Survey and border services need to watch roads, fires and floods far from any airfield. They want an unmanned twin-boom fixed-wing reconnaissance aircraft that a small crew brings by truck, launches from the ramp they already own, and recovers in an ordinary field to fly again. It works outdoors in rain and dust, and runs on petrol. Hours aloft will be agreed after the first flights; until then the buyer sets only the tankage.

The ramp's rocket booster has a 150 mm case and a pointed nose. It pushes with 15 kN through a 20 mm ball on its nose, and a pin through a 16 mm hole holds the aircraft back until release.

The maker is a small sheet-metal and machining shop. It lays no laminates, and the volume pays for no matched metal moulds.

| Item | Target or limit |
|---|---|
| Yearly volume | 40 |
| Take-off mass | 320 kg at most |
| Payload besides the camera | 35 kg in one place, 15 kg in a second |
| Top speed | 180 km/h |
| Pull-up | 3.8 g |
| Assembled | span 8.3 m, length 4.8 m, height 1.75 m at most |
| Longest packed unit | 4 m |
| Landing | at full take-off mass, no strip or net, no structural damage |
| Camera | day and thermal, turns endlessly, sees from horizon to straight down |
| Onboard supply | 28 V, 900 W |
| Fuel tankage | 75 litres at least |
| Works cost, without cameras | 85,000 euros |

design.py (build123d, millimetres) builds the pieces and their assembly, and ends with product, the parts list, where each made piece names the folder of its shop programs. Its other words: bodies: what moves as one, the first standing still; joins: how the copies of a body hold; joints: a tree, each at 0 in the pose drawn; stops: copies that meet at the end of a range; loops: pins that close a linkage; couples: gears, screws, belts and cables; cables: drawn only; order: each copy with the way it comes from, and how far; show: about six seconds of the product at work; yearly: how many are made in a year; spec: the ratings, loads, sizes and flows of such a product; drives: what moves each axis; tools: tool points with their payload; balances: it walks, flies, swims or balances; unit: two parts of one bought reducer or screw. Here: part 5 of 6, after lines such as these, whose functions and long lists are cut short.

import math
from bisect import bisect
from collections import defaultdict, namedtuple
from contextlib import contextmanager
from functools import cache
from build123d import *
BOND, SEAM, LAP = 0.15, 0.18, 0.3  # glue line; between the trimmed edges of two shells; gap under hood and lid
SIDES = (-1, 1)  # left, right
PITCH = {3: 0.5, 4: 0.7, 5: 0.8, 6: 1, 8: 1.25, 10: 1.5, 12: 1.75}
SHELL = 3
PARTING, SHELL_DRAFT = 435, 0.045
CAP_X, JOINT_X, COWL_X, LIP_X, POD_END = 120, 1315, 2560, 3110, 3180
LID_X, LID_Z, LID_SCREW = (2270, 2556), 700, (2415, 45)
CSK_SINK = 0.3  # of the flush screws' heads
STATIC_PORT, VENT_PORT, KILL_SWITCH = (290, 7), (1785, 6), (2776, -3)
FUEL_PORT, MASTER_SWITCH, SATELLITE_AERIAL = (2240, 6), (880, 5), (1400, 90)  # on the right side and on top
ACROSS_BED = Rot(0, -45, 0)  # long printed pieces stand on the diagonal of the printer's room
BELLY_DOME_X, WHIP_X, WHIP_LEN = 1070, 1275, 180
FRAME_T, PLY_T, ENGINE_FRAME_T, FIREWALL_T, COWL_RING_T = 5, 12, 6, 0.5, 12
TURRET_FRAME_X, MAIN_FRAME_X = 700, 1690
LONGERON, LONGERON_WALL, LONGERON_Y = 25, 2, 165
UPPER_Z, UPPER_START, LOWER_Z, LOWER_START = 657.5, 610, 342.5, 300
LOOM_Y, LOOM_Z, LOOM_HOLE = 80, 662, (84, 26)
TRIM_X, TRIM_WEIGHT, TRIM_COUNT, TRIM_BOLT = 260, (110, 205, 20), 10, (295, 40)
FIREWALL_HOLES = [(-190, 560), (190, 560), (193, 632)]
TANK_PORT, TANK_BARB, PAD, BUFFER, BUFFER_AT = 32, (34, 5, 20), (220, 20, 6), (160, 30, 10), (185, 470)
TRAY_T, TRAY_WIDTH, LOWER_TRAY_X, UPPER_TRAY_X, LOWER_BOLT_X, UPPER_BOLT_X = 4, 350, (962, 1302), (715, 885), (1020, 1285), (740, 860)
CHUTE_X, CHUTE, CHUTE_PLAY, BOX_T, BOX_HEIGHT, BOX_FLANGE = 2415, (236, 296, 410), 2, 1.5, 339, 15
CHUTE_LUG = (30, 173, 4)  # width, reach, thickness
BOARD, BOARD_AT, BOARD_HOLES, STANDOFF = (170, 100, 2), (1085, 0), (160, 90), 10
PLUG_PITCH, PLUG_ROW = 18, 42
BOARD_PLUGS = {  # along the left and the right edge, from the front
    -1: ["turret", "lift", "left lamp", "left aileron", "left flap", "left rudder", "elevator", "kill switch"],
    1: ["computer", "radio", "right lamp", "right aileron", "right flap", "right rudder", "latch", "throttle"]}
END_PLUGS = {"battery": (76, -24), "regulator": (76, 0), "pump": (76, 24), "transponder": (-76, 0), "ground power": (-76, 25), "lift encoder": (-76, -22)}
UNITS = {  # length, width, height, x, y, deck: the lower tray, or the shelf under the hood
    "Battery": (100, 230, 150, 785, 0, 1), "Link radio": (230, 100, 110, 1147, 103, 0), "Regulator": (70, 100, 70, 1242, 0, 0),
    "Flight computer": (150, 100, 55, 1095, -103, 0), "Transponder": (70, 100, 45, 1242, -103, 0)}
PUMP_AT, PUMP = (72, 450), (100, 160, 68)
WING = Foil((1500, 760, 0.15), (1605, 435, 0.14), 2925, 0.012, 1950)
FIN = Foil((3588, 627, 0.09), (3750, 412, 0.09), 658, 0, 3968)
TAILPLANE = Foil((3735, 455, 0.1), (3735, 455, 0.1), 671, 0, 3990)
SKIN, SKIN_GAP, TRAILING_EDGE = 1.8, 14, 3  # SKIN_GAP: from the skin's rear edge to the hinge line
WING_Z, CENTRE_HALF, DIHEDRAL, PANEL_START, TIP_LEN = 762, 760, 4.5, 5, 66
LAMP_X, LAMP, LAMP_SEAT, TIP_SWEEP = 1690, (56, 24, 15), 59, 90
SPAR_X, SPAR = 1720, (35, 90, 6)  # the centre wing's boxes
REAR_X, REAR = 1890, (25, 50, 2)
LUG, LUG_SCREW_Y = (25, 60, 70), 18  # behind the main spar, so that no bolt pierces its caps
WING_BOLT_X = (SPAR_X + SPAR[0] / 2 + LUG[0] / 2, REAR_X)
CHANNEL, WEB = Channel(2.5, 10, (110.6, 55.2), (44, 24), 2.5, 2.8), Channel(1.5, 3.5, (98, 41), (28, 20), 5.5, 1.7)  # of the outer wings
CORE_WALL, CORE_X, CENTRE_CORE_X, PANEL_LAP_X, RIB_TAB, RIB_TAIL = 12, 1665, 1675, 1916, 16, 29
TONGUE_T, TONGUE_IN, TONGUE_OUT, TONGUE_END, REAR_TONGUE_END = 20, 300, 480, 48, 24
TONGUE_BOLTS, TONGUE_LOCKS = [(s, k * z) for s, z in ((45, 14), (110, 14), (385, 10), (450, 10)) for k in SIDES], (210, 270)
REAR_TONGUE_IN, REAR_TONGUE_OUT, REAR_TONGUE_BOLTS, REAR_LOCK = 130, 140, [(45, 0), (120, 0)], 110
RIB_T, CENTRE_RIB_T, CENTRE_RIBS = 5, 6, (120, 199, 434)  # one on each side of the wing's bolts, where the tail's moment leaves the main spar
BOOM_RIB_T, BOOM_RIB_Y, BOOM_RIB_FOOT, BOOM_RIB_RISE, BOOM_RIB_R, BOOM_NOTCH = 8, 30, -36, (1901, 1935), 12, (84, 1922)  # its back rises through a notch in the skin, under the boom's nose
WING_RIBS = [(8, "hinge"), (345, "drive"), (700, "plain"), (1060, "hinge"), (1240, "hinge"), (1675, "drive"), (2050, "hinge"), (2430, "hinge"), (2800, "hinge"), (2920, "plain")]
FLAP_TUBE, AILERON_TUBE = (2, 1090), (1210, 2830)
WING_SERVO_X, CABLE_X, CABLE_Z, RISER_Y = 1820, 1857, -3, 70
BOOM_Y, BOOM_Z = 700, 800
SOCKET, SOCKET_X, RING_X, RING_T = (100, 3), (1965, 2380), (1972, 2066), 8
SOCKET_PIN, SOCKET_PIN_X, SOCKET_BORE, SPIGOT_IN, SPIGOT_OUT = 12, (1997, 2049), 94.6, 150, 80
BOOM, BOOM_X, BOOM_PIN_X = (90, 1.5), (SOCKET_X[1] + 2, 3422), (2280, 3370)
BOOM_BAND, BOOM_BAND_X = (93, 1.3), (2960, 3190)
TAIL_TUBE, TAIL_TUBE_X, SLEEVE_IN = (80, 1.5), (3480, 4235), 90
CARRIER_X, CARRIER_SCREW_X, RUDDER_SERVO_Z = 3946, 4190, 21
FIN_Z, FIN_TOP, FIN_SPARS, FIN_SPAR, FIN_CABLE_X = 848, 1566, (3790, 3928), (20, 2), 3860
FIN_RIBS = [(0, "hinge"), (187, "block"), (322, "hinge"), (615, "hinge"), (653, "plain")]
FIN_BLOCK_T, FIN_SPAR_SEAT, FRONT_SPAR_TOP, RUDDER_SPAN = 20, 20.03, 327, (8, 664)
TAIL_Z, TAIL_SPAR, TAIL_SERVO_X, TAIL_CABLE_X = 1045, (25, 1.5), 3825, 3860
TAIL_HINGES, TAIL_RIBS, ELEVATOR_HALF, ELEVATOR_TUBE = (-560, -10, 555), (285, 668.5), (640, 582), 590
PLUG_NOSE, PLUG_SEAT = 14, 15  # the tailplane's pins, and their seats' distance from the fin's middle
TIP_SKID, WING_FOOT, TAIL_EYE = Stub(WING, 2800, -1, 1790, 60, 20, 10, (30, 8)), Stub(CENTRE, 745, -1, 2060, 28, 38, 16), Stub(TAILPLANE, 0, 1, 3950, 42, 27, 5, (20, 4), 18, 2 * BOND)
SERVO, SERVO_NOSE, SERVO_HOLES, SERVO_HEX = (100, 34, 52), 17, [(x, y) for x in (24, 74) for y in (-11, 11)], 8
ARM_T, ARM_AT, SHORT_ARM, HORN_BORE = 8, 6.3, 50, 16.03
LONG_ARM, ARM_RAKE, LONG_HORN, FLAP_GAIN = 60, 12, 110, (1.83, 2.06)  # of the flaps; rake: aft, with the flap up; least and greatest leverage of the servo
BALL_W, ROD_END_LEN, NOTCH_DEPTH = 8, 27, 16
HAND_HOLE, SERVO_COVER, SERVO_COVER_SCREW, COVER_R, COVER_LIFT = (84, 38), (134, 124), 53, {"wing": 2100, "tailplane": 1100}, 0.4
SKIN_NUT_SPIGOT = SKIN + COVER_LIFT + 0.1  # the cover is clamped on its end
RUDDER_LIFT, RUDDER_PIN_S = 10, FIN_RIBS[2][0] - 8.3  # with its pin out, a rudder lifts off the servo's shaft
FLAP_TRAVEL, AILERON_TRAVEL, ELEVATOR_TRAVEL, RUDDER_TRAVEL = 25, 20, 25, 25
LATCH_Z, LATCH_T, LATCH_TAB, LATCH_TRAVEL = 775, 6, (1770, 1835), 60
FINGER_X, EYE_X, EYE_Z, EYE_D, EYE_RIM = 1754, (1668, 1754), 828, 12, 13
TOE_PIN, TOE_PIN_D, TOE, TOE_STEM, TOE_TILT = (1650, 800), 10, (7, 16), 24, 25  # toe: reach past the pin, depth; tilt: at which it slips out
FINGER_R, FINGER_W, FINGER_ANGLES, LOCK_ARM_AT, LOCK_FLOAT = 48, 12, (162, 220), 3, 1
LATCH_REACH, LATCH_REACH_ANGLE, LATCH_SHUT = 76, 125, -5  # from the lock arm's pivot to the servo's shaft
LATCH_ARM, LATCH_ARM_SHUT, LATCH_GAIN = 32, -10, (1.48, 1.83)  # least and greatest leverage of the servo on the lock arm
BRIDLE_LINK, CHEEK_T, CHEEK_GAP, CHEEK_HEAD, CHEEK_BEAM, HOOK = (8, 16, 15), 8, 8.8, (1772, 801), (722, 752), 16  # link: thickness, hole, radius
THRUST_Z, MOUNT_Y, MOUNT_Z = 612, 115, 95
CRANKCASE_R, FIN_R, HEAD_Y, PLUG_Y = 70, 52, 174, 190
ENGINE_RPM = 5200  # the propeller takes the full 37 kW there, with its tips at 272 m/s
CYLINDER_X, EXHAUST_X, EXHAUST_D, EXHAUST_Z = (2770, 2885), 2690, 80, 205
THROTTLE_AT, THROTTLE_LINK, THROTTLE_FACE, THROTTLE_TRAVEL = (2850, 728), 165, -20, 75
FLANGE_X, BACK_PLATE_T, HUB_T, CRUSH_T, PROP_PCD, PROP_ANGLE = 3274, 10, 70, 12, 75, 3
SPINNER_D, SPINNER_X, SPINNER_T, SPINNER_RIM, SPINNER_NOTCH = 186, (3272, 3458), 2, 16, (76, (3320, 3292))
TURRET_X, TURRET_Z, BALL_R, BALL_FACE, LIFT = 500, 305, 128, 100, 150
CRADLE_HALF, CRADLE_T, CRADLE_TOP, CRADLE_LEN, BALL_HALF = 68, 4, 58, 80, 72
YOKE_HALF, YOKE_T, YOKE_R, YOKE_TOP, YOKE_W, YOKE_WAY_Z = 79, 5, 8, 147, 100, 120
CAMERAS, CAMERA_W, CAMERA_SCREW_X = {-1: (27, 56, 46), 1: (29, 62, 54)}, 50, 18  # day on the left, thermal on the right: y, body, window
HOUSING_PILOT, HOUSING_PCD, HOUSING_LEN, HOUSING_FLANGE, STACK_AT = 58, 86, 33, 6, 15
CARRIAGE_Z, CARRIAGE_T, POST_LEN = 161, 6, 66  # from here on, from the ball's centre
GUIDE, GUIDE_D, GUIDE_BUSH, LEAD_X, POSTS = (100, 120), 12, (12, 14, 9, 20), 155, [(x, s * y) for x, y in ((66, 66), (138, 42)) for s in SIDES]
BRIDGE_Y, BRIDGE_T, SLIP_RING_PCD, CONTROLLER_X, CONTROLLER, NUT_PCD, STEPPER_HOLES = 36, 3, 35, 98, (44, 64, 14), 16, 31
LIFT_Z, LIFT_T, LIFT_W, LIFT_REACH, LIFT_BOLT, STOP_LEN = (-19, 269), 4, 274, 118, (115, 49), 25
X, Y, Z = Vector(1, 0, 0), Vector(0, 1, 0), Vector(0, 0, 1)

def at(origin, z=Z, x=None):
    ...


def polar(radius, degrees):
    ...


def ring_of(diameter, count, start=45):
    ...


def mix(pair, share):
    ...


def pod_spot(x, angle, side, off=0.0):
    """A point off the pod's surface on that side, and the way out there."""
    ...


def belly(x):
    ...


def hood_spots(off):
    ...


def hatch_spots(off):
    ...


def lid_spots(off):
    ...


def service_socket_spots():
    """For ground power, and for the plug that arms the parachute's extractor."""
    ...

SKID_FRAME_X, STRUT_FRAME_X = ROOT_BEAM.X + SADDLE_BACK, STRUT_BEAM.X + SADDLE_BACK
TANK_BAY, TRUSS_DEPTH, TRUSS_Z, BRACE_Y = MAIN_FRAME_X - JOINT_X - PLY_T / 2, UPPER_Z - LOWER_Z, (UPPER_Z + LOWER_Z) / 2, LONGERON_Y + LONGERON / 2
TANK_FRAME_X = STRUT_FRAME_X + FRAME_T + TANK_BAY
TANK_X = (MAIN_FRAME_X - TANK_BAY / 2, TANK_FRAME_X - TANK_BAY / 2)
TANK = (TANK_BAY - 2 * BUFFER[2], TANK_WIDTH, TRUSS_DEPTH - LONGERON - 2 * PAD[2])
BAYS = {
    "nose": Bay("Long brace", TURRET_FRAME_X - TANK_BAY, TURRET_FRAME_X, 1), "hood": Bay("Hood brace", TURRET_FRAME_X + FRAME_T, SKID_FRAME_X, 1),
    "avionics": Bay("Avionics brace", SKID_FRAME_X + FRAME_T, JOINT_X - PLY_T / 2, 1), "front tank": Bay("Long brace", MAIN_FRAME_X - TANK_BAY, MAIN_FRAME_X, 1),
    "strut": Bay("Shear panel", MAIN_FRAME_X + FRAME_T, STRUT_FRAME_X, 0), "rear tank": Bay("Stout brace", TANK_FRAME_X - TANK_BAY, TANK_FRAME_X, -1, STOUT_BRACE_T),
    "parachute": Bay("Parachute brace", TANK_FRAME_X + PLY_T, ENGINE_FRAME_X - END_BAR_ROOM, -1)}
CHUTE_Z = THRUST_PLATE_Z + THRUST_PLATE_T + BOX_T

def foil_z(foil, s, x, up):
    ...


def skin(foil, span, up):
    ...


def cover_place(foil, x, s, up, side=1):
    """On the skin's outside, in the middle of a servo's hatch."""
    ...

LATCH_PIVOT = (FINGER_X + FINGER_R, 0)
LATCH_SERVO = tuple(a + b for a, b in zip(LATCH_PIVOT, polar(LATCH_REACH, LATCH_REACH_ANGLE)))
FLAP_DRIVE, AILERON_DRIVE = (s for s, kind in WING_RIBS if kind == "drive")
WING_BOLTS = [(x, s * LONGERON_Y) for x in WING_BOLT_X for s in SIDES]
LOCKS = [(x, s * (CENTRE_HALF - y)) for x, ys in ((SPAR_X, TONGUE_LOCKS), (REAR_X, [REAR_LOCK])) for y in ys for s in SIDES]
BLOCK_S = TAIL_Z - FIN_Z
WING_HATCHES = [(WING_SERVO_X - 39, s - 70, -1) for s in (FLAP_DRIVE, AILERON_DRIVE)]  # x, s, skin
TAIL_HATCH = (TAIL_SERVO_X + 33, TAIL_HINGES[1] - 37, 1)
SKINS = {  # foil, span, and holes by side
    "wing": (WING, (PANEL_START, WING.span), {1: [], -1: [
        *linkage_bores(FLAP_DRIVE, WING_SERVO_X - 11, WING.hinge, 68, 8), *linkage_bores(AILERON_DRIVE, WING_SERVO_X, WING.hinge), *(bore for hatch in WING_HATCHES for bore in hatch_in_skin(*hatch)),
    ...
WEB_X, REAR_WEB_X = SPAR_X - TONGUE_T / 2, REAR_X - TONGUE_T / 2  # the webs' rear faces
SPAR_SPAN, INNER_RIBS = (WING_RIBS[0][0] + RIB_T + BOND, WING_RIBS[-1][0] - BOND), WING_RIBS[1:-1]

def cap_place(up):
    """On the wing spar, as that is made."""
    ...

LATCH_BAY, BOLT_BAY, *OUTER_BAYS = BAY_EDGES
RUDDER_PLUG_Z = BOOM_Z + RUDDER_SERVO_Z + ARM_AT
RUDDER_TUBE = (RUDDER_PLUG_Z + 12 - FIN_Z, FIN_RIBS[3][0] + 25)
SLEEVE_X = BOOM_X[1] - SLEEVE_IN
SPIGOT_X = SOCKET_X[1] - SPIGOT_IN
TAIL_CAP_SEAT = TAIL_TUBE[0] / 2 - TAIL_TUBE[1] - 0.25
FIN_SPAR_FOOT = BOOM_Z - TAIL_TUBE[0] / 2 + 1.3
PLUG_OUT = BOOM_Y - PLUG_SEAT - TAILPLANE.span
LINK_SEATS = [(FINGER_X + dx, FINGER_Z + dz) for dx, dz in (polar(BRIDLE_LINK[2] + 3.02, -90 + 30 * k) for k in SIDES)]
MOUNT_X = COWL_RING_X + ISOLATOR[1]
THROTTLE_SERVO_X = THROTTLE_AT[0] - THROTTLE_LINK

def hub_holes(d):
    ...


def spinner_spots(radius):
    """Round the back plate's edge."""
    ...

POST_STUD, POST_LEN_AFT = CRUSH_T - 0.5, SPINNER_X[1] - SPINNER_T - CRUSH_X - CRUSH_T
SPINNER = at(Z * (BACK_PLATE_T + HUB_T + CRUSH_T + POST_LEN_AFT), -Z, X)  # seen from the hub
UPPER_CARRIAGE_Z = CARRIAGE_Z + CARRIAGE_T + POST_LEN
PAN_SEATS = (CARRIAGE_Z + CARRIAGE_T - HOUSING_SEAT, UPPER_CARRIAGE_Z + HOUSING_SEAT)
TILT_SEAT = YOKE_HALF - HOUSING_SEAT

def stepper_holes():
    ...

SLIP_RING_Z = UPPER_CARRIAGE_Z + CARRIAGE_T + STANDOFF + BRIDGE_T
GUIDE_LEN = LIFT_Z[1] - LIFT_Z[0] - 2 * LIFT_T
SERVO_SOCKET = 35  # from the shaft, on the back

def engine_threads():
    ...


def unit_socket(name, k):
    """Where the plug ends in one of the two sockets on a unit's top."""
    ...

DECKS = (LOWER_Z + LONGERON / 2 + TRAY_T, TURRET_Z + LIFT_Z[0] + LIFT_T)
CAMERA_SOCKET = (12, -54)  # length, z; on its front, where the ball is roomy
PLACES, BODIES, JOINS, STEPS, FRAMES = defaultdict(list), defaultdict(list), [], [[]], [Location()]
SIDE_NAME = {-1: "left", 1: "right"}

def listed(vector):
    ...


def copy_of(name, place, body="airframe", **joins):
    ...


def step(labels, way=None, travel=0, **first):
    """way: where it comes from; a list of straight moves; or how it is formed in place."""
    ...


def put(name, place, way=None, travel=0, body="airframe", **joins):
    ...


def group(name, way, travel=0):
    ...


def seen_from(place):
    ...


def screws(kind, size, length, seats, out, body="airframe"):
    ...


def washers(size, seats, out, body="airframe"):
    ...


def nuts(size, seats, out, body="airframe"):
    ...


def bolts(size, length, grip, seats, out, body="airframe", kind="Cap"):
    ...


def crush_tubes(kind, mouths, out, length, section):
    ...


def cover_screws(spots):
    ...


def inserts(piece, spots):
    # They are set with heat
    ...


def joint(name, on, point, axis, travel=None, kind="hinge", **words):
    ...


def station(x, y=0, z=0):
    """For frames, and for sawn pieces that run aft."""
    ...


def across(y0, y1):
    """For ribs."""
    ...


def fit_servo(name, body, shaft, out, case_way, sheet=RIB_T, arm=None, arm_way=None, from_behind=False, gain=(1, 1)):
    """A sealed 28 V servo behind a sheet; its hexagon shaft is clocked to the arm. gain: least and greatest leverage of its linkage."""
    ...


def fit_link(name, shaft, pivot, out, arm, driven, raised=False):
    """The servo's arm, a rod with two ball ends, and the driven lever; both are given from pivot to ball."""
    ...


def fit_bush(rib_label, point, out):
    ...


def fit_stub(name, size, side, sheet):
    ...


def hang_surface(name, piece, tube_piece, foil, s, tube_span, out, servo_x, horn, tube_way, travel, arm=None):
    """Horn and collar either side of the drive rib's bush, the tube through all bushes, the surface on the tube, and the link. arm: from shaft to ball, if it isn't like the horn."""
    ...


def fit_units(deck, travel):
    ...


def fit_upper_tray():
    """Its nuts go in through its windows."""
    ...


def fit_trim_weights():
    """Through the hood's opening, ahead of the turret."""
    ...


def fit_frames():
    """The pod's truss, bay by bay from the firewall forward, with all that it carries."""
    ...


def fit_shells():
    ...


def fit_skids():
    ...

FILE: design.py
def fit_latch():
    top, turn, arm_way = LATCH_Z + LATCH_T, Vector(*polar(1, LATCH_SHUT)), Vector(*polar(1, LATCH_ARM_SHUT))
    shaft, pivot = Vector(*LATCH_SERVO, LATCH_Z), Vector(*LATCH_PIVOT, LATCH_Z)
    deck, half = put("Latch tray", Pos(0, 0, LATCH_Z)), CHEEK_GAP / 2
    with group("cheeks", -X, 50):
        cheeks = [put("Latch cheek", across(-half - CHEEK_T, -half), glue=deck)]
        pegs = step([copy_of("Latch peg", at((x, -12, z), Y), press=cheeks[0]) for x, z in LINK_SEATS], Y, 12)
        pin = put("Toe pin", at((TOE_PIN[0], -12, TOE_PIN[1]), Y), Y, 12, press=cheeks[0])
        cheeks.append(put("Latch cheek", across(half, half + CHEEK_T), Y, 12, press=[*pegs, pin], glue=deck))
    fit_servo("latch", "latch servo", shaft, Z, X, LATCH_T, LATCH_ARM, arm_way, gain=LATCH_GAIN)
    link = copy_of("Bridle link", across(-BRIDLE_LINK[0] / 2, BRIDLE_LINK[0] / 2), rests=[*pegs, "Main spar-1"])
    step([link], [X.rotate(Axis.Y, -TOE_TILT) * 14, Z * 60], turn={"at": [TOE_PIN[0], 0, TOE_PIN[1]], "axis": listed(-Y), "angle": TOE_TILT})
    put("Lock sleeve", Pos(*LATCH_PIVOT, top), Z, 20)
    step([copy_of("Lock arm", at((*LATCH_PIVOT, top + LOCK_ARM_AT), Z, turn), "latch")], Z, 20, turn={"at": listed(pivot), "axis": listed(Z), "angle": LATCH_TRAVEL})
    height = LOCK_ARM_AT + ARM_T + LOCK_FLOAT
    screws("Cap", 8, 30, washers(8, [(*LATCH_PIVOT, top + height)], Z), Z)
    put("Lock nut M8", at(pivot, -Z), [-Z * 12, -Y * 140])
    joint("latch", "airframe", pivot, Z, (0, LATCH_TRAVEL))
    fit_link("latch", shaft, pivot, Z, arm_way * LATCH_ARM, turn * SHORT_ARM, raised=True)
    return [deck, *cheeks]


def fit_centre_wing():
    with seen_from(Pos(0, 0, WING_Z)):
        main = put("Main spar", Pos(SPAR_X, 0, 0) * Location(Plane.XZ))
    with group("latch", Y, CENTRE_HALF + CENTRE_RIBS[0] + 10):
        bonded = fit_latch()
    with seen_from(Pos(0, 0, WING_Z)):
        spars = [main, put("Rear spar", Pos(REAR_X, 0, 0) * Location(Plane.XZ), X, 20)]
        JOINS.extend([piece, spar, "glue"] for piece in bonded for spar in spars)
        crush_tubes("Spar", [(REAR_X, s * LONGERON_Y, REAR[1] / 2) for s in SIDES], Z, REAR[1] - REAR[2], spars[1])
        ribs, sockets = [], []
        for s in SIDES:
            for name, y, thickness in [("Centre rib", y, CENTRE_RIB_T) for y in CENTRE_RIBS] + [("Boom rib", BOOM_Y + k * BOOM_RIB_Y, BOOM_RIB_T) for k in SIDES]:
                ribs.append(put(name, across(s * y - thickness / 2, s * y + thickness / 2), Y * s, CENTRE_HALF - y + 10, glue=spars))
            axis = (s * BOOM_Y, BOOM_Z - WING_Z)
            rings = [put("Socket ring", station(x, *axis), X, 130, glue=ribs[-2:]) for x in RING_X]
            sockets.append(put("Boom socket", at((SOCKET_X[0], *axis), X, Z), X, 130, glue=rings))
            step([copy_of("Socket dowel", at((x, s * (BOOM_Y - SOCKET[0] / 2), axis[1]), Y * s), press=[sockets[-1], *ribs[-2:]]) for x in SOCKET_PIN_X], Y * s, SOCKET[0] + 5)
            put("Wing lug", Pos(WING_BOLT_X[0], s * LONGERON_Y, -SPAR[1] / 2), Z, 100, glue=main)
            step([copy_of("Cap screw M8x25", at((SPAR_X + SPAR[0] / 2 - SPAR[2], s * LONGERON_Y + k * LUG_SCREW_Y, 0), -X)) for k in SIDES], -X, SPAR[0] + 25)
        core = put("Centre nose core", Location(), -X, 20, glue=ribs)
        line = lambda name, bays, up: step([copy_of(name, Pos(0, s * mix(bay, 0.5), 0), glue=[main, core]) for bay in bays for s in SIDES], Z * up, 60)
        over = [put("Latch liner", Location(), Z, 60, glue=[main, core]), *line("Bolt liner", [BOLT_BAY], 1), *line("Upper bay liner", OUTER_BAYS, 1)]
        under = line("Lower bay liner", OUTER_BAYS, -1)
        upper = put("Upper centre skin", Location(), Z, 130, glue=[core, *ribs, *over])
        panel = put("Trailing panel", Location(), -Z, 150, glue=[upper, *sockets, *ribs])
        put("Lower centre skin", Location(), -Z, 130, glue=[core, upper, panel, *ribs, *under])
        step([copy_of("Boom nose", Pos(0, s * BOOM_Y, 0), glue=upper) for s in SIDES], Z, 60)
        for s in SIDES:
            fit_stub("Wing foot", WING_FOOT, s, panel)


def fit_skin(name, kind, up, travel, frame_work, hatches, side=1):
    """A skin, and the covers of the servos' hatches in it."""
    places = [cover_place(SKINS[kind][0], *hatch, side) for hatch in hatches if hatch[2] == up]
    if not places:
        return put(name, Location(), Z * up, travel, glue=frame_work)
    outward = [Plane(place).z_dir for place in places]
    spots = lambda place, off: [(place * Pos(0, k * SERVO_COVER_SCREW, off)).position for k in SIDES]
    with group(name.lower(), Z * up, travel):
        sheet = put(name, Location(), glue=frame_work)
        for place, n in zip(places, outward):
            step([copy_of("Skin nut", at(spot, n), glue=sheet) for spot in spots(place, COVER_LIFT - SKIN_NUT_SPIGOT - 5)], -n, 10)
    for place, n in zip(places, outward):
        put(kind.title() + " servo cover", place * Pos(0, 0, COVER_LIFT), n, 20)
        screws("Button", 4, 8, spots(place, COVER_LIFT + SKIN), n)
    return sheet


def wing_frame(side):
    return Pos(0, side * CENTRE_HALF, WING_Z) * Rot(side * DIHEDRAL, 0, 0)

def fit_outer_wing(side):
    out, word, flap_way = Y * side, SIDE_NAME[side], (-Z).rotate(Axis.Y, -ARM_RAKE)
    behind = lambda x, thickness: at((x + (side < 0) * thickness, 0, 0), X * side, out)  # a flat piece along the span, from x aft
    rib_place = lambda s: across(side * s, side * (s + RIB_T))
    lie = at((WEB_X, 0, CHANNEL.z), -X, out)
    spar = put("Wing spar", lie)
    for up in SIDES:
        put("Spar cap", lie * cap_place(up), [Z * (up * side * 5), -X * 60], glue=spar)
    ribs = []
    for number, (s, kind) in enumerate(INNER_RIBS, 2):
        ribs.append(put(f"Wing rib {number}", rib_place(s), X, 20, glue=spar))
        if kind == "drive":
            surface, arm, way, gain = (word + " flap", LONG_ARM, flap_way, FLAP_GAIN) if s == FLAP_DRIVE else (word + " aileron", SHORT_ARM, -Z, (1, 1))
            fit_servo(surface, surface + " servo", X * WING_SERVO_X + out * s, out, -X, arm=arm, arm_way=way, from_behind=True, gain=gain)
    webs = [spar, put("Rear web", at((REAR_WEB_X - WEB.thickness, 0, WEB.z), X, out), X, 100, glue=ribs)]
    ribs = [put("Wing rib 1", rib_place(WING_RIBS[0][0]), -out, 20, glue=webs), *ribs, put(f"Wing rib {len(WING_RIBS)}", rib_place(WING_RIBS[-1][0]), out, 20, glue=webs)]
    for label, (s, kind) in zip(ribs, WING_RIBS):
        if kind != "plain":
            fit_bush(label, X * WING.hinge + out * s, out)
    for name, x, size, holes, carrier in (("Main tongue", WEB_X, CHANNEL, TONGUE_BOLTS, webs[0]), ("Rear tongue", REAR_WEB_X, WEB, REAR_TONGUE_BOLTS, webs[1])):
        put(name, behind(x, TONGUE_T), -out, TONGUE_OUT + 10, glue=[carrier, ribs[0]])
        screws("Cap", 8, 20, [(x - size.thickness, side * s, size.z + z) for s, z in holes], -X)
    # Both skins are bonded to the nose's core, their liners, both webs' flanges, the end ribs and each other: two closed cells carry the ailerons' torque.
    box = [put(word.title() + " nose core", Location(), -X, 40, glue=[ribs[0], ribs[-1]]), *webs, ribs[0], ribs[-1]]
    for name, up in (("upper", 1), ("lower", -1)):
        foam = put(f"{word.title()} {name} liner", Location(), Z * up, 40, glue=[webs[1], *ribs])
        box.append(fit_skin(f"{word.title()} {name} skin", "wing", up, 150, [*box, foam], WING_HATCHES, side))
    fit_stub("Tip skid", TIP_SKID, side, box[-1])
    hang_surface(word + " flap", word.title() + " flap", "Flap tube", WING, FLAP_DRIVE, FLAP_TUBE, out, WING_SERVO_X, LONG_HORN, -out, (0, FLAP_TRAVEL), flap_way * LONG_ARM)
    hang_surface(word + " aileron", word.title() + " aileron", "Aileron tube", WING, AILERON_DRIVE, AILERON_TUBE, out, WING_SERVO_X, SHORT_ARM, out, (-AILERON_TRAVEL, AILERON_TRAVEL))
    tip = put(word.title() + " wing tip", ACROSS_BED.inverse(), out, 20, glue=ribs[-1])
    put(("Red", "Green")[side > 0] + " lamp", at((LAMP_X, side * (WING.span + LAMP_SEAT), 2), out, X), out, 20, glue=tip)


def fit_fin(side):
    name = SIDE_NAME[side] + " rudder"
    with seen_from(Pos(0, side * BOOM_Y, BOOM_Z)):
        boom = put("Tail tube", at(X * TAIL_TUBE_X[0], X, Z))
        put("Tail sleeve", at(X * SLEEVE_X, X, Z), -X, 60, glue=[boom, f"Boom-{SIDES.index(side) + 1}"])
        with group(name + " servo", X, 300):
            inserts(put("Tail cap", Location()), [(Vector(CARRIER_SCREW_X, k * TAIL_CAP_SEAT), Y * k) for k in SIDES])
            fit_servo(name, name, Vector(FIN.hinge, 0, RUDDER_SERVO_Z), Z, X)
        for k in SIDES:
            screws("Button", 4, 10, [(CARRIER_SCREW_X, k * TAIL_TUBE[0] / 2, 0)], Y * k)
        spars = step([copy_of(piece, at((x, 0, FIN_SPAR_FOOT - BOOM_Z), Z, X), glue=boom) for piece, x in zip(("Front fin spar", "Rear fin spar"), FIN_SPARS)], Z, 90)
        step([copy_of("Fin dowel", at((x, -TAIL_TUBE[0] / 2, 0), Y), press=[boom, spar]) for x, spar in zip(FIN_SPARS, spars)], Y, TAIL_TUBE[0] + 5)
        step([copy_of("Tube plug", at((x, 0, FIN_SPAR_FOOT - BOOM_Z), -Z), press=spar) for x, spar in zip(FIN_SPARS, spars)], -Z, 12)
    with seen_from(Pos(0, side * BOOM_Y, FIN_Z) * Rot(90, 0, 0)):
        put("Fin root", Location(), Y, FIN.span + 30, glue=boom)
        ribs = []
        for number, (s, kind) in enumerate(FIN_RIBS):
            thickness = FIN_BLOCK_T if kind == "block" else RIB_T
            ribs.append(put("Fin block" if kind == "block" else f"Fin rib {max(number, 1)}", across(s, s + thickness), Y, FIN.span - s + 10, glue=spars[s > FRONT_SPAR_TOP:]))
            if kind == "hinge":
                fit_bush(ribs[-1], Vector(FIN.hinge, s, 0), Y)
        with group(name + " tube", Y, FIN.span + 40):
            shaft = put("Rudder tube", at((FIN.hinge, RUDDER_TUBE[0], 0), Y, X), body=name)
            put("Rudder plug", at((FIN.hinge, RUDDER_PLUG_Z - FIN_Z, 0), Y, X), -Y, 30, name, glue=shaft)
        put("Spring pin", Pos(FIN.hinge, RUDDER_PIN_S, 12), Z, 30, name, press=shaft)
        bonded = ribs[:1] + ribs[2:]
        for word, up in (("Left", 1), ("Right", -1)):
            cover = put(word + " fin skin", Location(), Z * up, 40, glue=bonded)
            bonded.append(cover)
            if up == -side:
                outside = max(skin(FIN, (0, FIN.span), up).faces(), key=lambda face: face.area)
                point = outside.closest_points(Vector(FIN_CABLE_X, BLOCK_S, foil_z(FIN, BLOCK_S, FIN_CABLE_X, up)))[0]
                n = outside.normal_at(point)
                put("Hole plug", at(point + n * 0.25, n), n, 6, glue=cover)
        put("Rudder", Location(), X, 280, name, glue=shaft)
        joint(name, "airframe", X * FIN.hinge, Y, (-RUDDER_TRAVEL, RUDDER_TRAVEL))


def fit_tailplane():
    half, middle = TAILPLANE.span, TAIL_HINGES[1]
    ribs = [put("Tailplane drive rib", across(middle, middle + RIB_T))]
    fit_bush(ribs[0], Vector(TAILPLANE.hinge, middle, 0), Y)
    fit_servo("elevator", "elevator servo", Vector(TAIL_SERVO_X, middle, 0), Y, X, arm=SHORT_ARM, arm_way=-Z, from_behind=True)
    spars = step([copy_of("Tailplane spar", at((x, -half, 0), Y), glue=ribs[0]) for x in FIN_SPARS], Y, half + 70)
    for s, hinge in zip(SIDES, TAIL_HINGES[::2]):
        for name, y in (("Tailplane rib", s * TAIL_RIBS[0] - RIB_T / 2), ("Tailplane hinge rib", hinge), ("Tailplane rib", s * TAIL_RIBS[1] - RIB_T / 2)):
            ribs.append(put(name, across(y, y + RIB_T), Y * s, half - abs(y) + 15, glue=spars))
            if y == hinge:
                fit_bush(ribs[-1], Vector(TAILPLANE.hinge, y, 0), Y)
        step([copy_of("Tailplane plug", at((x, s * (half + PLUG_OUT), 0), Y * -s), glue=spar) for x, spar in zip(FIN_SPARS, spars)], Y * s, 35)
    for name, up in (("Upper", 1), ("Lower", -1)):
        ribs.append(fit_skin(name + " tailplane skin", "tailplane", up, 90, ribs, [TAIL_HATCH]))
    fit_stub("Tail eye", TAIL_EYE, 1, ribs[-2])
    hang_surface("elevator", "Elevator", "Elevator tube", TAILPLANE, middle, (-ELEVATOR_TUBE, ELEVATOR_TUBE), Y, TAIL_SERVO_X, SHORT_ARM, Y, (-ELEVATOR_TRAVEL, ELEVATOR_TRAVEL))


def fit_propeller():
    with seen_from(HUB):
        put("Back plate", Location(), Z, 30, "propeller")
        put("Propeller", Pos(0, 0, BACK_PLATE_T), Z, 30, "propeller")
        top = BACK_PLATE_T + HUB_T + CRUSH_T
        put("Crush plate", Pos(0, 0, top - CRUSH_T), Z, 20, "propeller")
        screws("Cap", 8, 110, washers(8, [(x, y, top) for x, y, _ in hub_holes(8)], Z, "propeller"), Z, "propeller")
        put("Spinner post", Pos(0, 0, top - POST_STUD), Z, 20, "propeller")
        put("Spinner", SPINNER, Z, 200, "propeller")
        for point, n in spinner_spots(SPINNER_D / 2):
            screws("Button", 4, 12, [point], n, "propeller")
        screws("Button", 6, 12, [Z * (top + POST_LEN_AFT + SPINNER_T)], Z, "propeller")


def fit_booms():
    for s in SIDES:
        with group(SIDE_NAME[s] + " boom", X, SPIGOT_IN + 10):
            boom = put("Boom", at((BOOM_X[0], s * BOOM_Y, BOOM_Z), X, Z))
            put("Boom spigot", at((SPIGOT_X, s * BOOM_Y, BOOM_Z), X, Z), -X, SPIGOT_OUT + 10, glue=boom)
            put("Boom band", at((BOOM_BAND_X[0], s * BOOM_Y, BOOM_Z), X, Z), X, BOOM_X[1] - BOOM_BAND_X[0] + 10, glue=boom)
        head = Vector(BOOM_PIN_X[0], s * (BOOM_Y + SOCKET[0] / 2), BOOM_Z)
        put("Fitted bolt", at(head, Y * s), Y * s, SOCKET[0] + 15)
        nuts(8, [head - Y * (s * SOCKET[0])], Y * -s)


def fit_all():
    fit_frames()
    fit_shells()
    fit_skids()
    fit_propeller()
    for name, x in zip(("Main spacer", "Rear spacer"), WING_BOLT_X):
        step([copy_of(name, Pos(x, s * LONGERON_Y, UPPER_Z + LONGERON / 2)) for s in SIDES], Z, 120)
    with group("centre wing", Z, 150):
        fit_centre_wing()
    screws("Cap", 10, 140, washers(10, [(x, y, WING_Z + REAR[1] / 2) for x, y in WING_BOLTS], Z), Z)
    fit_booms()
    with group("tail", X, SLEEVE_IN + 10):
        with seen_from(Pos(0, 0, TAIL_Z)):
            fit_tailplane()
        for s in SIDES:
            with group(SIDE_NAME[s] + " fin", Y * s, 30):
                fit_fin(s)
            screws("Cap", 6, 45, [(x, s * (BOOM_Y + PLUG_SEAT), TAIL_Z) for x in FIN_SPARS], Y * s)
    for s in SIDES:  # shear pins: their lock nuts are only snug on the tubes
        bolts(8, 100, BOOM[0], [(BOOM_PIN_X[1], s * (BOOM_Y + BOOM[0] / 2), BOOM_Z)], Y * s)
    for s in SIDES:
        with group(SIDE_NAME[s] + " wing", Y * s, TONGUE_IN + 20), seen_from(wing_frame(s)):
            fit_outer_wing(s)
    for x, section, length in ((SPAR_X, SPAR, 20), (REAR_X, REAR, 16)):
        screws("Cap", 8, length, [(x, y, WING_Z + section[1] / 2) for lock_x, y in LOCKS if lock_x == x], Z)
    put("Parachute pack", Pos(CHUTE_X, 0, CHUTE_Z), Z, 500, rests=["Parachute box-1", "Parachute box-2"])
    screws("Cap", 6, 20, [(CHUTE_X, s * LONGERON_Y, UPPER_Z + LONGERON / 2 + CHUTE_LUG[2]) for s in SIDES], Z)
    put("Parachute lid", Location(), Z, 150)
    for point, n in lid_spots(LAP + SHELL):
        put("Shear screw", at(point - n * CSK_SINK, n), n, 14)  # the extractor breaks them and throws the lid off
    put("Avionics hatch", Location(), Z, 150)
    cover_screws(hatch_spots(LAP + SHELL))
    fit_units(1, 500)
    fit_upper_tray()
    fit_trim_weights()
    put("Hood", Location(), Z, 300)
    cover_screws(hood_spots(LAP + SHELL))


TURRET = Pos(TURRET_X, 0, TURRET_Z)
HUB = at((FLANGE_X, 0, THRUST_Z), X, (0, *polar(1, 90 + PROP_ANGLE)))
fit_all()


# ======== Cables, hoses and bridle
def cable(d, *stops, finish="black rubber"):
    """Straights between the stops, with bends of 3.6 diameters; a stop is a point on the airframe, or a body and a point."""
    bodies = [stop[0] if isinstance(stop, list) else "airframe" for stop in stops]
    points = [Vector(stop[1] if isinstance(stop, list) else stop) for stop in stops]
    ways = [(b - a).normalized() for a, b in zip(points, points[1:])]
    through = [(bodies[0], points[0], ways[0])]
    for body, corner, u, v in zip(bodies[1:], points[1:], ways, ways[1:]):
        reach = max(3.6 * d * math.tan(math.radians(u.get_angle(v)) / 2), 2)
        through += [(body, corner - u * reach, u), (body, corner + v * reach, v)] if u.get_angle(v) > 1 else [(body, corner, v)]
    through.append((bodies[-1], points[-1], ways[-1]))
    return {"d": d, "finish": finish, "through": [[body, listed(point), listed(way)] for body, point, way in through]}


def plug_place(name):
    """On the power board, from its middle."""
    for side, names in BOARD_PLUGS.items():
        if name in names:
            return (names.index(name) - (len(names) - 1) / 2) * PLUG_PITCH, side * PLUG_ROW
    return END_PLUGS[name]


def from_board(name, height):
    x, y = (a + b for a, b in zip(BOARD_AT, plug_place(name)))
    return [(x, y, DECKS[0] + STANDOFF + BOARD[2]), (x, y, height)]


def up_to_loom(start, y, z=LOOM_Z):
    x = Vector(start[0]).X
    return [*start, (x, y, 600), (x, y, z)]


def to_socket(name, k, reach):
    return [unit_socket(name, k) + Z * reach, unit_socket(name, k)]


def on_top(name, dx, dy):
    """One of the small ports on a unit."""
    _, _, height, x, y, deck = UNITS[name]
    return Vector(x + dx, y + dy, DECKS[deck] + height)


def inside(spot, *depths):
    return [spot[0] - spot[1] * depth for depth in depths]


def into_wing(name, side, column, row):
    """Aft in the loom, up into the centre wing; gives the stops, and x and z of its lane along the span."""
    y, z, x, level = side * (RISER_Y + 6 * column), LOOM_Z - 3 * row, CABLE_X + 3 * row, CABLE_Z - 6 * column
    return [*up_to_loom(from_board(name, 530), y, z), (x, y, z), (x, y, WING_Z + level)], x, level


def wing_cables(side):
    word, outer = SIDE_NAME[side], lambda x, s, z: (wing_frame(side) * Pos(x, side * s, z)).position
    for name, s, row in (("flap", FLAP_DRIVE, -1), ("aileron", AILERON_DRIVE, 1)):
        stops, x, z = into_wing(f"{word} {name}", side, 0, row)
        back, socket_x = s - SERVO[2], WING_SERVO_X - SERVO_SOCKET
        yield cable(5, *stops, outer(x, 0, z), outer(x, back - 160, z), outer(socket_x, back - 40, 0), outer(socket_x, back + 2, 0))
    stops, x, z = into_wing(word + " lamp", side, -1, -1)
    yield cable(4, *stops, outer(x, 0, z), outer(x, AILERON_DRIVE + 60, z), *(outer(CABLE_X, s, CABLE_Z) for s in (AILERON_DRIVE + 160, WING.span + 20)),
                outer(LAMP_X, WING.span + 20, 2), outer(LAMP_X, WING.span + LAMP_SEAT - 12, 2))


def into_boom(name, side, row, dodge):
    """Over the rear spar, under the boom's dowels and bolts and past the front spar of the fin."""
    stops, x, z = into_wing(name, side, 1, row)
    y, over, low = side * BOOM_Y + 4 * dodge, BOOM_Z - 8, BOOM_Z - 12
    return [*stops, (x, y, WING_Z + z), (x, y, over), (PANEL_LAP_X, y, over), (SOCKET_X[0], y, low), (TAIL_TUBE_X[0] + 100, y, low), (FIN_SPARS[0] - 60, y + 14 * dodge, low)]


def tail_cables():
    for side in SIDES:
        y = side * BOOM_Y
        yield cable(5, *into_boom(SIDE_NAME[side] + " rudder", side, -1, 1), (FIN_SPARS[1], y + 17, BOOM_Z - 8), (FIN.hinge - SERVO_NOSE + 2, y + 10, BOOM_Z + RUDDER_SERVO_Z - SERVO[2] / 2))
    yield cable(5, *into_boom("elevator", -1, 1, -1), (FIN_SPARS[0] + 10, -BOOM_Y - 18, BOOM_Z - 9), (FIN_CABLE_X, -BOOM_Y, BOOM_Z - 9), (FIN_CABLE_X, -BOOM_Y, TAIL_Z),
                (TAIL_SERVO_X + SERVO_SOCKET, TAIL_HINGES[1] - SERVO[2] + 2, TAIL_Z))


CROSSING_X = TANK_FRAME_X + 50  # where leads and hoses leave their lanes, ahead of the parachute's box


def engine_cables():
    def aft(start, lane, hole, dz=0):
        y, z = FIREWALL_HOLES[hole]
        return [*up_to_loom(start, lane), (CROSSING_X, lane, LOOM_Z), (CROSSING_X, lane, z + dz), (CROSSING_X, y, z + dz)]
    (left, _), (right, z), (side, high) = FIREWALL_HOLES
    generator = Vector(MOUNT_X + 55, 0, THRUST_Z)
    on_generator = lambda point: generator + (Vector(point) - generator).normalized() * CRANKCASE_R
    corner = (generator.X, right, z)
    yield cable(8, *aft(to_socket("Regulator", 1, 130)[::-1], 104, 1), corner, on_generator(corner), finish="red rubber")
    x, over = THROTTLE_SERVO_X - SERVO_SOCKET, UPPER_Z + LONGERON
    yield cable(5, *up_to_loom(from_board("throttle", 530), 92), (CROSSING_X - 30, 92, LOOM_Z), (CROSSING_X, 130, over), (CROSSING_X + 20, side, over), (CHUTE_X, side, high + 6),
                (x, side, high + 6), (x, 150, THROTTLE_AT[1]), (x, THROTTLE_FACE + SERVO[2] - 2, THROTTLE_AT[1]))
    to_switch = lambda dx: [point + X * dx for point in inside(pod_spot(*KILL_SWITCH, -1), 75, 35)]
    yield cable(4, *aft(from_board("kill switch", 530), -92, 0), (COWL_X + 90, left, z), *to_switch(-5))
    corner = (generator.X, -150, 545)
    yield cable(4, *to_switch(5)[::-1], (EXHAUST_X, -150, 480), corner, on_generator(corner))
    corner = (generator.X, -150, THRUST_Z - 28)
    yield cable(4, *aft(to_socket("Flight computer", -1, 80)[::-1], -104, 0, 6), (COWL_X + 50, left, z + 6), corner, on_generator(corner))
    arming, top = service_socket_spots()[1], CHUTE_Z + CHUTE[2] - 35
    plug = on_top("Flight computer", 55, 0)
    yield cable(4, plug, plug + Z * 70, *(point - X * 4 for point in inside(arming, 70, 30)))
    out = [point + X * 4 for point in inside(arming, 30, 100)]
    yield cable(4, *out, *up_to_loom(out[1:], -113)[1:], (CROSSING_X, -113, LOOM_Z), (CROSSING_X, -113, top), (CHUTE_X - CHUTE[0] / 2, -113, top))
    yield cable(5, *up_to_loom(from_board("pump", 530), 50), (CROSSING_X, 50, LOOM_Z), (CROSSING_X, 50, PUMP_AT[1] + PUMP[1] / 2))


def fuel_hoses():
    """In series: vent, rear tank, front tank, the pump's header pot, carburettor. The filler feeds the pot, and so fills the tanks from their sumps."""
    hose = lambda *stops: cable(8, *stops, finish="yellow rubber")
    reach, y, rise = TANK_BARB
    front, rear, z = TANK_X[0] + reach, TANK_X[1] - reach, TRUSS_Z + TANK[2] / 2 + rise
    bay, lane = mix(BAYS["strut"][1:3], 0.35), LOOM_Z + 5.5
    vent = inside(pod_spot(*VENT_PORT, -1), 60, 30)
    yield hose((rear, -y, z), (bay + 35, -y, z), (bay, -45, z - 20), (bay, -100, vent[0].Z), *vent)
    yield hose((rear, y, z), (front, y, z))
    x, pot, (side, high) = CROSSING_X - 12, PUMP_AT[1] + PUMP[1] / 2, FIREWALL_HOLES[2]
    yield hose((front, -y, z), (MAIN_FRAME_X + 10, -y, z), (bay + 15, 0, lane), (STRUT_FRAME_X + 30, 0, lane), (TANK_X[1], 0, lane + 10), (TANK_FRAME_X - 20, 0, LOOM_Z), (x, 0, LOOM_Z), (x, 36, pot + 40), (x, 36, pot))
    filler = inside(pod_spot(*FUEL_PORT, 1), 24, 60)
    yield hose(*filler, (filler[1].X, PUMP_AT[0] + PUMP[0] / 2, filler[1].Z))
    x, (tx, tz) = CROSSING_X + 14, THROTTLE_AT
    yield hose((x, 85, pot), (x, 85, pot + 38), (x, side, pot + 38), (x + 70, side, high - 4), (EXHAUST_X, side, high - 4), (EXHAUST_X + 40, 120, tz - 28), (tx, 120, tz - 28), (tx, 28, tz - 28))


def bay_cables():
    heavy = lambda *stops: cable(8, *stops, finish="red rubber")
    switch = lambda dx, depth: [point + X * dx for point in inside(pod_spot(*MASTER_SWITCH, 1), depth, 40)]
    yield heavy(*to_socket("Battery", 1, 60)[::-1], *switch(-5, 125))
    yield heavy(*from_board("battery", 560), (SKID_FRAME_X - 20, 40, 560), *switch(5, 125))
    yield heavy(*from_board("regulator", 490), *to_socket("Regulator", -1, 490 - unit_socket("Regulator", -1).Z))
    ground = inside(service_socket_spots()[0], 90, 30)
    yield heavy(*from_board("ground power", 580), (ground[0].X - 60, -120, 580), *ground)
    for plug, unit, k, height in (("radio", "Link radio", -1, 530), ("computer", "Flight computer", 1, 470), ("transponder", "Transponder", -1, 510)):
        yield cable(5, *from_board(plug, height), *to_socket(unit, k, height - unit_socket(unit, k).Z))
    for unit, aerial_x, level in (("Link radio", WHIP_X, 296), ("Transponder", BELLY_DOME_X, 304)):
        start, x = to_socket(unit, 1, 40)[::-1], (SKID_FRAME_X + FRAME_T + LOWER_TRAY_X[0]) / 2  # down between frame and tray
        y = start[0].Y * 1.25
        yield cable(3, *start, (start[0].X - 40, y, start[1].Z), (x, y, start[1].Z), (x, y, level), (aerial_x, 0, level), belly(aerial_x) + Z * 10)
    port = on_top("Flight computer", 55, 30)
    yield cable(3, *up_to_loom([port], -46), (SATELLITE_AERIAL[0], -46, LOOM_Z), *inside(pod_spot(*SATELLITE_AERIAL, 1), 50, 12))
    air_data = [*((inside(pod_spot(*STATIC_PORT, s), 14, 45), s * 112) for s in SIDES), ([(0.5, 0, PARTING), (60, 0, PARTING), (180, 115, 520), (TRIM_BOLT[0] + 30, 125, 580)], 104)]
    for k, (start, lane) in enumerate(air_data):
        port = on_top("Flight computer", -60, 20 * k - 20)
        yield cable(4, *start, (450, lane, LOOM_Z), (SKID_FRAME_X + 30, lane, LOOM_Z), port + Z * 120, port, finish="clear")
    stops, x, level = into_wing("latch", 1, 1, 1)
    z = LATCH_Z - SERVO[2] / 2
    yield cable(5, *stops[:-1], (x, stops[-1][1], z), (LATCH_SERVO[0] + SERVO[0] - SERVO_NOSE - 2, LATCH_SERVO[1], z))
    hole_x = LID_X[0] + 50
    for s, x in zip(SIDES, EYE_X):  # the bridle's legs, taped down along the wing
        yield cable(6, (x, 0, EYE_Z + EYE_RIM), (x + 30, s * 9, EYE_Z + EYE_RIM), (1840, s * 9, 829), (1900, s * 3.5, 820), (2050, s * 3.5, 798), (2240, s * 3.5, 807),
                    (hole_x - 30, s * 3.5, 834), (hole_x, s * 3.5, 834), (hole_x, s * 3.5, CHUTE_Z + CHUTE[2]), finish="white plastic")


def turret_cables():
    on = lambda body, *points: [[body, TURRET.position + Vector(p)] for p in points]
    deck, motor_z = UPPER_CARRIAGE_Z + CARRIAGE_T, TURRET_Z + LIFT_Z[1] + 26
    top, front = deck + CONTROLLER[2], CONTROLLER_X - CONTROLLER[0] / 2
    radio_top = on_top("Link radio", -78, 0)
    for plug, lane, z, face in (("lift", -58, motor_z, -21), ("lift encoder", -64, motor_z + 29, -18.5)):
        yield cable(4, *up_to_loom(from_board(plug, 530), lane), (TURRET_X + LEAD_X, lane, LOOM_Z), (TURRET_X + LEAD_X, lane, z), (TURRET_X + LEAD_X, face, z))
    for d, start, dy in ((5, from_board("turret", 530), 0), (3, [radio_top, radio_top + Z * 60], 7)):  # power and bus; video
        lane, y = dy - 50, dy - 168
        slack = [(TURRET_X + 60, lane, LOOM_Z), (TURRET_X - 50, y, 610), (TURRET_X - 50, y, 400), (TURRET_X + 5, y, 400)]  # a hanging loop for the stroke
        yield cable(d, *up_to_loom(start, lane), *slack, *on("lift", (5, y, 295), (CONTROLLER_X - dy, dy - 20, 295), (CONTROLLER_X - dy, dy - 20, top)))
    yield cable(4, *on("lift", (CONTROLLER_X, 10, top), (CONTROLLER_X, 10, 285), (0, 0, 285), (0, 0, SLIP_RING_Z + 6)))
    for y, z in ((3, PAN_SEATS[0] + HOUSING_LEN + 2.4), (-3, PAN_SEATS[1] - HOUSING_LEN - 2.4)):
        yield cable(3, *on("lift", (front, y, deck + 7), (front - 12, y, deck + 7), (front - 12, y, z), (34.5, y / 2, z)))
    for s in SIDES:
        down_the_yoke = lambda x: [(x, s * 2, SLIP_RING_Z - 46.2), (x, s * 2, 135), (x, s * 52, 135), (x, s * 62, YOKE_WAY_Z), (x, s * 90, YOKE_WAY_Z), (x, s * 90, 72)]
        mouth, (y, size, _) = TILT_SEAT + HOUSING_LEN + 2.4, CAMERAS[s]
        beside, front, z = CRADLE_HALF - CRADLE_T - 6, -size / 2 - CAMERA_SOCKET[0], CRADLE_TOP - CRADLE_T + CAMERA_SOCKET[1]
        yield cable(3, *on("pan", *down_the_yoke(2), (32, s * mouth, 38), (32, s * mouth, 4)))
        yield cable(3, *on("pan", *down_the_yoke(-2), (0, s * 119, 24), (0, s * 119, 0)), *on("tilt", (0, s * beside, 0), (front - 16, s * beside, z), (front - 16, s * y, z), (front, s * y, z)))


# ======== Materials and bought parts
WHITE, GREY, DARK, BLACK, SLATE = "#ecebe4 paint", "#7d8384 paint", "#2b3133 paint", "black paint", "#4d5c6a paint"
YELLOW, BROWN, BARE, BLACK_ANODISED, ZINC = "#d9ad35 paint", "#5d342a paint", "aluminium", "black aluminium", "zinc steel"
PLY, RUBBER, TANK_WHITE, WHITE_FOAM, BOARD_GREEN, STAINLESS, DRY_FILM = "plywood", "black rubber", "white plastic", "#ecebe4 plastic", "green plastic", "stainless steel", "blackened steel"
MADE = {
    ("FR4", BOARD_GREEN): ["Power board"],
    ("HDPE", TANK_WHITE): ["Fuel tank"],
    ("PA12", BLACK): ["Tail cap"],
    ("PA12", DARK): ["Feeler", "Left ball half", "Right ball half", "Side cover", "Turret cap", "Turret collar", "Tip skid", "Wing foot", "Tail eye"],
    ("PA12", GREY): ["Left side scoop", "Left skid fairing", "Right side scoop", "Right skid fairing", "Left root fairing", "Right root fairing"],
    ("PA12", SLATE): ["Cowl lip", "Airbox cover"],
    ("PA12", WHITE): ["Nose cap", "Service cover", "Left bolt fairing", "Right bolt fairing", "Boom nose", "Left wing tip", "Right wing tip", "Left ram scoop", "Right ram scoop", "Boom band",
        "Left cowl tab", "Right cowl tab"],
    ("PC", GREY): ["Front belly"],
    ("PET", GREY): ["Rear belly"],
    ("PET", WHITE): ["Middle shell", "Upper centre skin", "Lower centre skin", "Left upper skin", "Left lower skin", "Right upper skin", "Right lower skin", "Wing servo cover"],
    ("PPSU", GREY): ["Cowl chin"],
    ("PPSU", WHITE): ["Left cowl", "Right cowl"],
    ("PC", WHITE): ["Front shell", "Upper tailplane skin", "Tailplane servo cover",
        "Lower tailplane skin", "Left fin skin", "Right fin skin",
        "Parachute lid", "Avionics hatch", "Hood"],
    ("alloy steel 42CrMo4", DARK): ["Left runner", "Right runner", "Foot lug", "Stay", "Stay foot fork"],
    ("alloy steel 42CrMo4", DRY_FILM): ["Bridle link", "Lock arm"],
    ("aluminium 5052-H32", BARE): ["Throttle bracket", "Parachute box", "Lift shelf", "Battery shelf", "Yoke", "Camera cradle", "Parachute box end", "Left baffle", "Right baffle", "Rear web"],

    ("aluminium 6061-T6", BARE): ["Cowl ring", "Upper longeron", "Nut bar", "Longeron crush tube", "Lower longeron", "Strut frame", "Strut saddle",
        "Main frame", "Beam crush tube", "Lower tray", "Upper tray", "Skid frame", "Root saddle", "Turret frame", "Stop sleeve", "Tilt trunnion", "Bearing housing",
        "Pan shaft", "Lower carriage", "Carriage post", "Upper carriage", "Slip ring bridge", "Nose deck", "Anchor nut", "Back plate", "Crush plate", "Spinner post",
        "Main spacer", "Rear spacer", "Ball spacer", "Spar crush tube", "Socket ring", "Tailplane drive rib", "Tailplane spar", "Tailplane rib",
        "Tailplane hinge rib", "Tailplane plug", "Skin nut", "Tube collar", "Fin rib 1", "Fin block", "Fin rib 2", "Fin rib 3", "Fin rib 4", "Rudder plug", "Wing rib 1",
        "Wing rib 2", "Wing rib 3", "Wing rib 4", "Wing rib 5", "Wing rib 6", "Wing rib 7", "Wing rib 8", "Wing rib 9", "Wing rib 10", "Long brace", "Hood brace",
        "Avionics brace", "Parachute brace", "Shear panel", "Thrust plate", "Wing lug", "Stout brace", "End bar"],
    ("aluminium 6061-T6", BROWN): ["Spinner"],
    ("aluminium 6061-T6", DARK): ["Keel bar", "Keel heel"],
    ("aluminium 6061-T6", WHITE): ["Keel", "Boom socket", "Boom", "Boom spigot", "Tail tube", "Tail sleeve"],
    ("aluminium 7075-T6", BARE): ["Engine frame", "Root beam", "Strut beam", "Main spar", "Latch tray", "Latch cheek", "Rear spar", "Boom rib", "Elevator tube",
        "Front fin spar", "Rear fin spar", "Rudder tube", "Wing spar", "Main tongue", "Rear tongue", "Flap tube", "Aileron tube", "Spar cap", "Centre rib", "Drag plate"],
    ("aluminium 7075-T6", BLACK_ANODISED): ["Short arm", "Short horn", "Long arm", "Long horn", "Latch arm"],
    ("foam", WHITE_FOAM): ["Left nose core", "Right nose core", "Centre nose core", "Left upper liner", "Left lower liner", "Right upper liner", "Right lower liner",
        "Latch liner", "Bolt liner", "Upper bay liner", "Lower bay liner"],
    ("foam", WHITE): ["Trailing panel", "Elevator", "Fin root", "Rudder", "Left flap", "Left aileron", "Right flap", "Right aileron"],
    ("plywood", PLY): ["Tank frame", "Joint frame"],
    ("rubber NBR", RUBBER): ["Tank pad", "Tank buffer"],
    ("stainless steel 304", STAINLESS): ["Firewall", "Lock sleeve", "Heat shield", "Stub sleeve", "Booster seat", "Clip spacer"],
    ("structural steel S355", DARK): ["Stay beam", "Stay lug", "Runner plug", "Stay fork"],
    ("alloy steel 42CrMo4", YELLOW): ["Skid foot"],
    ("structural steel S355", YELLOW): ["Trim weight"],
}


def female(size, *spans):
    return [{"male": False, "d": size, "pitch": PITCH[size], "from": listed(Vector(a)), "to": listed(Vector(a) + Vector(b))} for a, b in spans]


def male(size, length, neck=0):
    return [{"male": True, "d": size, "pitch": PITCH[size], "from": [0, 0, -neck], "to": [0, 0, -length]}]


def bought(name, grams, material="steel", finish=None, threads=None):
    return {"bought": name, "grams": grams, "material": material, "finish": finish or material} | ({"threads": threads} if threads else {})


SERVO_NAME = "sealed servo actuator 28 V 45 W, 16 N m, steel gears 300:1, absolute sensor, RS-485"
ENGINE_NAME = f"aero motor, flat-four two-stroke petrol, 700 cc, 37 kW at {ENGINE_RPM} rpm, with 1100 W generator, ignition, carburettor and silencer"
STRUT_NAME, ROD_END_NAME = "oil-gas shock strut 40 x 25, 14 kN, with wiper and rebound stop", "female rod end M5, right-hand, bore 5, 5.3 kN"
PAN_NAME, TILT_NAME = "frameless gimbal motor 70 x 18 with terminal block, 28 V, 1.25 N m", "frameless gimbal motor 70 x 10 with terminal block, 28 V, 0.75 N m"
BEARING_NAME, ENCODER_NAME = "thin section bearing 40 x 52 x 7, radial, 3.4 kN", "magnetic ring encoder 70 x 8, bore 40, absolute, 5 V"
SLIP_RING_NAME, STEPPER_NAME = "capsule slip ring 22, 24 ways, 2 A", "stepper motor 42 x 48, 1.5 A, with multi-turn absolute encoder, lead screw Tr8 x 2 x 200 and tapped flange nut"
BOUGHT = {
    "Servo": bought(SERVO_NAME, 470, "aluminium", BLACK_ANODISED, female(4, *(((*p, 0), (0, 0, -10)) for p in SERVO_HOLES))),
    "Servo shaft": bought(SERVO_NAME, 20, threads=female(4, ((0, 0, ARM_AT + ARM_T - 0.2), (0, 0, -12)))),
    "Rod end": bought(ROD_END_NAME, 12.2, threads=female(5, ((0, 0, -ROD_END_LEN), (0, 0, 11)))), "Rod end ball": bought(ROD_END_NAME, 3.8),
    "Hinge bush": bought("flanged plain bush 16 x 18 x 12, flange 24, plastic", 1.22, "plastic", "grey plastic"),
    "Guide bush": bought("flanged plain bush 12 x 14 x 9, flange 20, plastic", 0.77, "plastic", "grey plastic"),
    "Blind rivet": bought("structural blind rivet 6.4 x 12, zinc-plated steel, set in a grip of 6, 4.9 kN in shear", 5.1, finish=ZINC) | {"set": True},
    "Long blind rivet": bought("structural blind rivet 6.4 x 18, zinc-plated steel, set in a grip of 12, 4.9 kN in shear", 6.5, finish=ZINC) | {"set": True},
    "Fitted bolt": bought("shoulder screw ISO 7379, shoulder 10 x 100, thread M8, grade 12.9", 76, finish="blackened steel", threads=male(8, SOCKET[0] + 13, SOCKET[0])),
    "Cover washer": bought("silicone rubber washer 4.2 x 11 x 1.5", 0.15, "rubber", "white rubber"),
    "Spring pin": bought("slotted spring pin ISO 8752 4 x 24, heavy duty, 11.24 kN", 1.4),
    "Clevis pin": bought("clevis pin ISO2341 B 12 x 40, 3.2 mm cross hole, quenched and tempered steel, zinc-plated", 44.6, finish="zinc steel"),
    "Split pin": bought("split pin ISO 1234 3.2 x 20, opened", 0.6, finish="zinc steel"),
    "Shoulder screw": bought("shoulder screw ISO 7379, shoulder 16 x 25, thread M12, grade 12.9", 84, finish="blackened steel", threads=male(12, 18, 4)),
    "Insert": {"bought": "INSERT M4x8"}, "Latch peg": {"bought": "ISO2338 6x24"}, "Toe pin": {"bought": "ISO2338 10x24"}, "Socket dowel": {"bought": "ISO2338 12x100"}, "Fin dowel": {"bought": "ISO2338 6x80"}, "Thin nut M5": {"bought": "ISO4035 M5"},
    "Standoff": bought("male-female hexagon standoff M3 x 10 + 6, 5.5 across flats, brass", 2.23, "brass", threads=male(3, 6, 0.75) + female(3, ((0, 0, STANDOFF), (0, 0, -6)))),
    "Circlip": bought("shaft circlip DIN 471 40 x 1.75, groove 37.5 x 1.85", 6, finish="blackened steel"),
    "Bearing outer ring": bought(BEARING_NAME, 15.1), "Bearing inner ring": bought(BEARING_NAME, 13.3), "Bearing balls": bought(BEARING_NAME, 3.5, finish="brass"),
    "Pan stator": bought(PAN_NAME, 271, finish="copper"), "Pan rotor": bought(PAN_NAME, 112),
    "Tilt stator": bought(TILT_NAME, 192, finish="copper"), "Tilt rotor": bought(TILT_NAME, 72),
    "Encoder reader": bought(ENCODER_NAME, 22, "plastic", BOARD_GREEN), "Encoder ring": bought(ENCODER_NAME, 45),
    "Slip ring": bought(SLIP_RING_NAME, 28, "plastic", "black plastic"), "Slip ring rotor": bought(SLIP_RING_NAME, 5, "plastic", "black plastic"),
    "Lift motor": bought(STEPPER_NAME, 394, finish="blackened steel", threads=female(3, *(((x - LEAD_X, y, 0), (0, 0, 4.5)) for x, y in stepper_holes()))),
    "Lead screw": bought(STEPPER_NAME, 67), "Lead nut": bought(STEPPER_NAME, 14, "brass", threads=female(3, *(((*p, 0), (0, 0, 3.5)) for p in ring_of(NUT_PCD, 4)))),
    "Lift guide": bought("hardened and ground shaft 12 x 280, tapped M6 at both ends", 240, finish="chrome", threads=female(6, ((0, 0, 0), (0, 0, 15)), ((0, 0, GUIDE_LEN), (0, 0, -15)))),
    "Gimbal controller": bought("two-axis gimbal controller 28 V 5 A with inertial sensor, 12 V and 5 V outlets and video link", 70, "aluminium", BLACK_ANODISED),
    **{name + " camera": bought(kind, grams, "aluminium", BLACK_ANODISED, female(4, *(((k * CAMERA_SCREW_X, 0, 0), (0, 0, -8)) for k in SIDES)))
       for name, kind, grams in (("Day", "zoom block camera 30 x, 12 V 5 W, IP67", 420), ("Thermal", "thermal camera 640 x 512 with 50 mm lens, 12 V 6 W, IP67", 620))},
    "Day window": bought("optical window 46 x 2", 8, "glass", "clear"), "Thermal window": bought("germanium window 54 x 2", 24, "glass", "black plastic"),
    "Isolator": bought("bonded rubber bush 50 x 25 with spigot 22 and steel sleeve for M10, 70 Shore, 4 kN", 115, "rubber", RUBBER),
    "Rebound bush": bought("rubber rebound bush 50 x 20 with bonded steel washer for M10, 70 Shore, 4 kN", 88, "rubber", RUBBER),
    "Engine": bought(ENGINE_NAME, 25500, "aluminium", "dark grey paint", female(5, *engine_threads())),
    "Crankshaft": bought(ENGINE_NAME, 1500, threads=female(8, *(((x, y, 0), (0, 0, -18)) for x, y, _ in hub_holes(8)))),
    "Throttle lever": bought(ENGINE_NAME, 30, "aluminium", threads=female(5, ((SHORT_ARM, 0, 0), (0, 0, ARM_T)))),
    "Propeller": bought("two-blade pusher propeller 1000 x 750, laminated beech, six holes on PCD 75", 1900, "beech", "#666b70 paint"),
    "Fuel pump": bought("fuel pump module 28 V 15 W, 40 l/h, with 0.8 l header pot, filter, level switch and shut-off valve, RS-485", 620, "aluminium"),
    "Tank fitting": bought("expanding tank stopper 32, NBR, with two barbs for 5 mm hose, pick-up hose and side-inlet clunk", 85, "rubber", RUBBER),
    "Fuel filler": bought("flush dry-break fuelling valve 20 with cap", 45, "aluminium"),
    "Vent valve": bought("tank vent valve 20 with a float that holds back liquid fuel, opens inward at 2 mbar and outward at 15 mbar", 45, "aluminium", YELLOW),
    "Parachute pack": bought("packed recovery parachute 180 m2 with pulled-down apex (drag coefficient 1.8) and slider, 320 kg at 4 m/s, with two-leg bridle, "
                             "in a container with two aluminium lugs, strap, electric pin release and 2 kN spring extractor", 16000, "fabric", "#d06a1e plastic"),
    "Shear screw": bought("nylon countersunk screw M4 x 12, breaks at 350 N", 0.2, "plastic", "white plastic", male(4, 12, 2.5)),
    "Battery": bought("lithium iron phosphate battery 25.6 V 20 Ah, with protection board and thermistor", 5200, "plastic", "blue plastic"),
    "Link radio": bought("data-link radio 28 V 90 W", 3400, "aluminium", "grey paint"), "Regulator": bought("rectifier and regulator 28 V 35 A", 750, "aluminium"),
    "Flight computer": bought("flight computer 28 V 12 W with inertial unit, satellite receiver and air-data sensors", 950, "aluminium", BLACK_ANODISED),
    "Transponder": bought("transponder 28 V 10 W", 400, "aluminium", BLACK_ANODISED),
    "Static port": bought("flush static port 26, stem 10", 6, "aluminium", BLACK_ANODISED), "Hole plug": bought("hole plug 12", 0.4, "plastic", "white plastic"),
    "Tube plug": bought("ribbed tube plug 20 x 2", 2, "plastic", "white plastic"),
    "Cable bushing": bought("silicone rubber grommet for a 24 hole, groove 6.5, bore 20", 1.9, "rubber", RUBBER),
    "Hose bushing": bought("silicone rubber grommet for a 24 hole, groove 5, bore 20", 1.7, "rubber", RUBBER),
    "Small cable bushing": bought("silicone rubber grommet for a 14 hole, groove 6, bore 10", 1, "rubber", RUBBER),
    "Dome aerial": bought("low-profile aerial 130, 50 ohm", 220, "plastic", DARK), "Whip aerial": bought("whip aerial 180 on a spring base, 50 ohm", 50, finish=GREY),
    "Satellite aerial": bought("active satellite-navigation aerial 44, stud 12, 50 ohm", 45, "plastic", "white plastic"),
    "Master switch": bought("flush key switch 22 mm, 28 V 50 A, IP67", 70, "plastic", "black plastic"),
    "Ground socket": bought("circular panel socket 24, 2 poles, 28 V 30 A", 35, "aluminium", BLACK_ANODISED),
    "Arming socket": bought("circular panel socket 24 with flush arming plug; without the plug it shorts its load", 35, "aluminium", BLACK_ANODISED),
    "Kill switch": bought("latching kill switch 22 mm, two closing contacts, 28 V 6 A, IP67", 50, "plastic", "black plastic"),
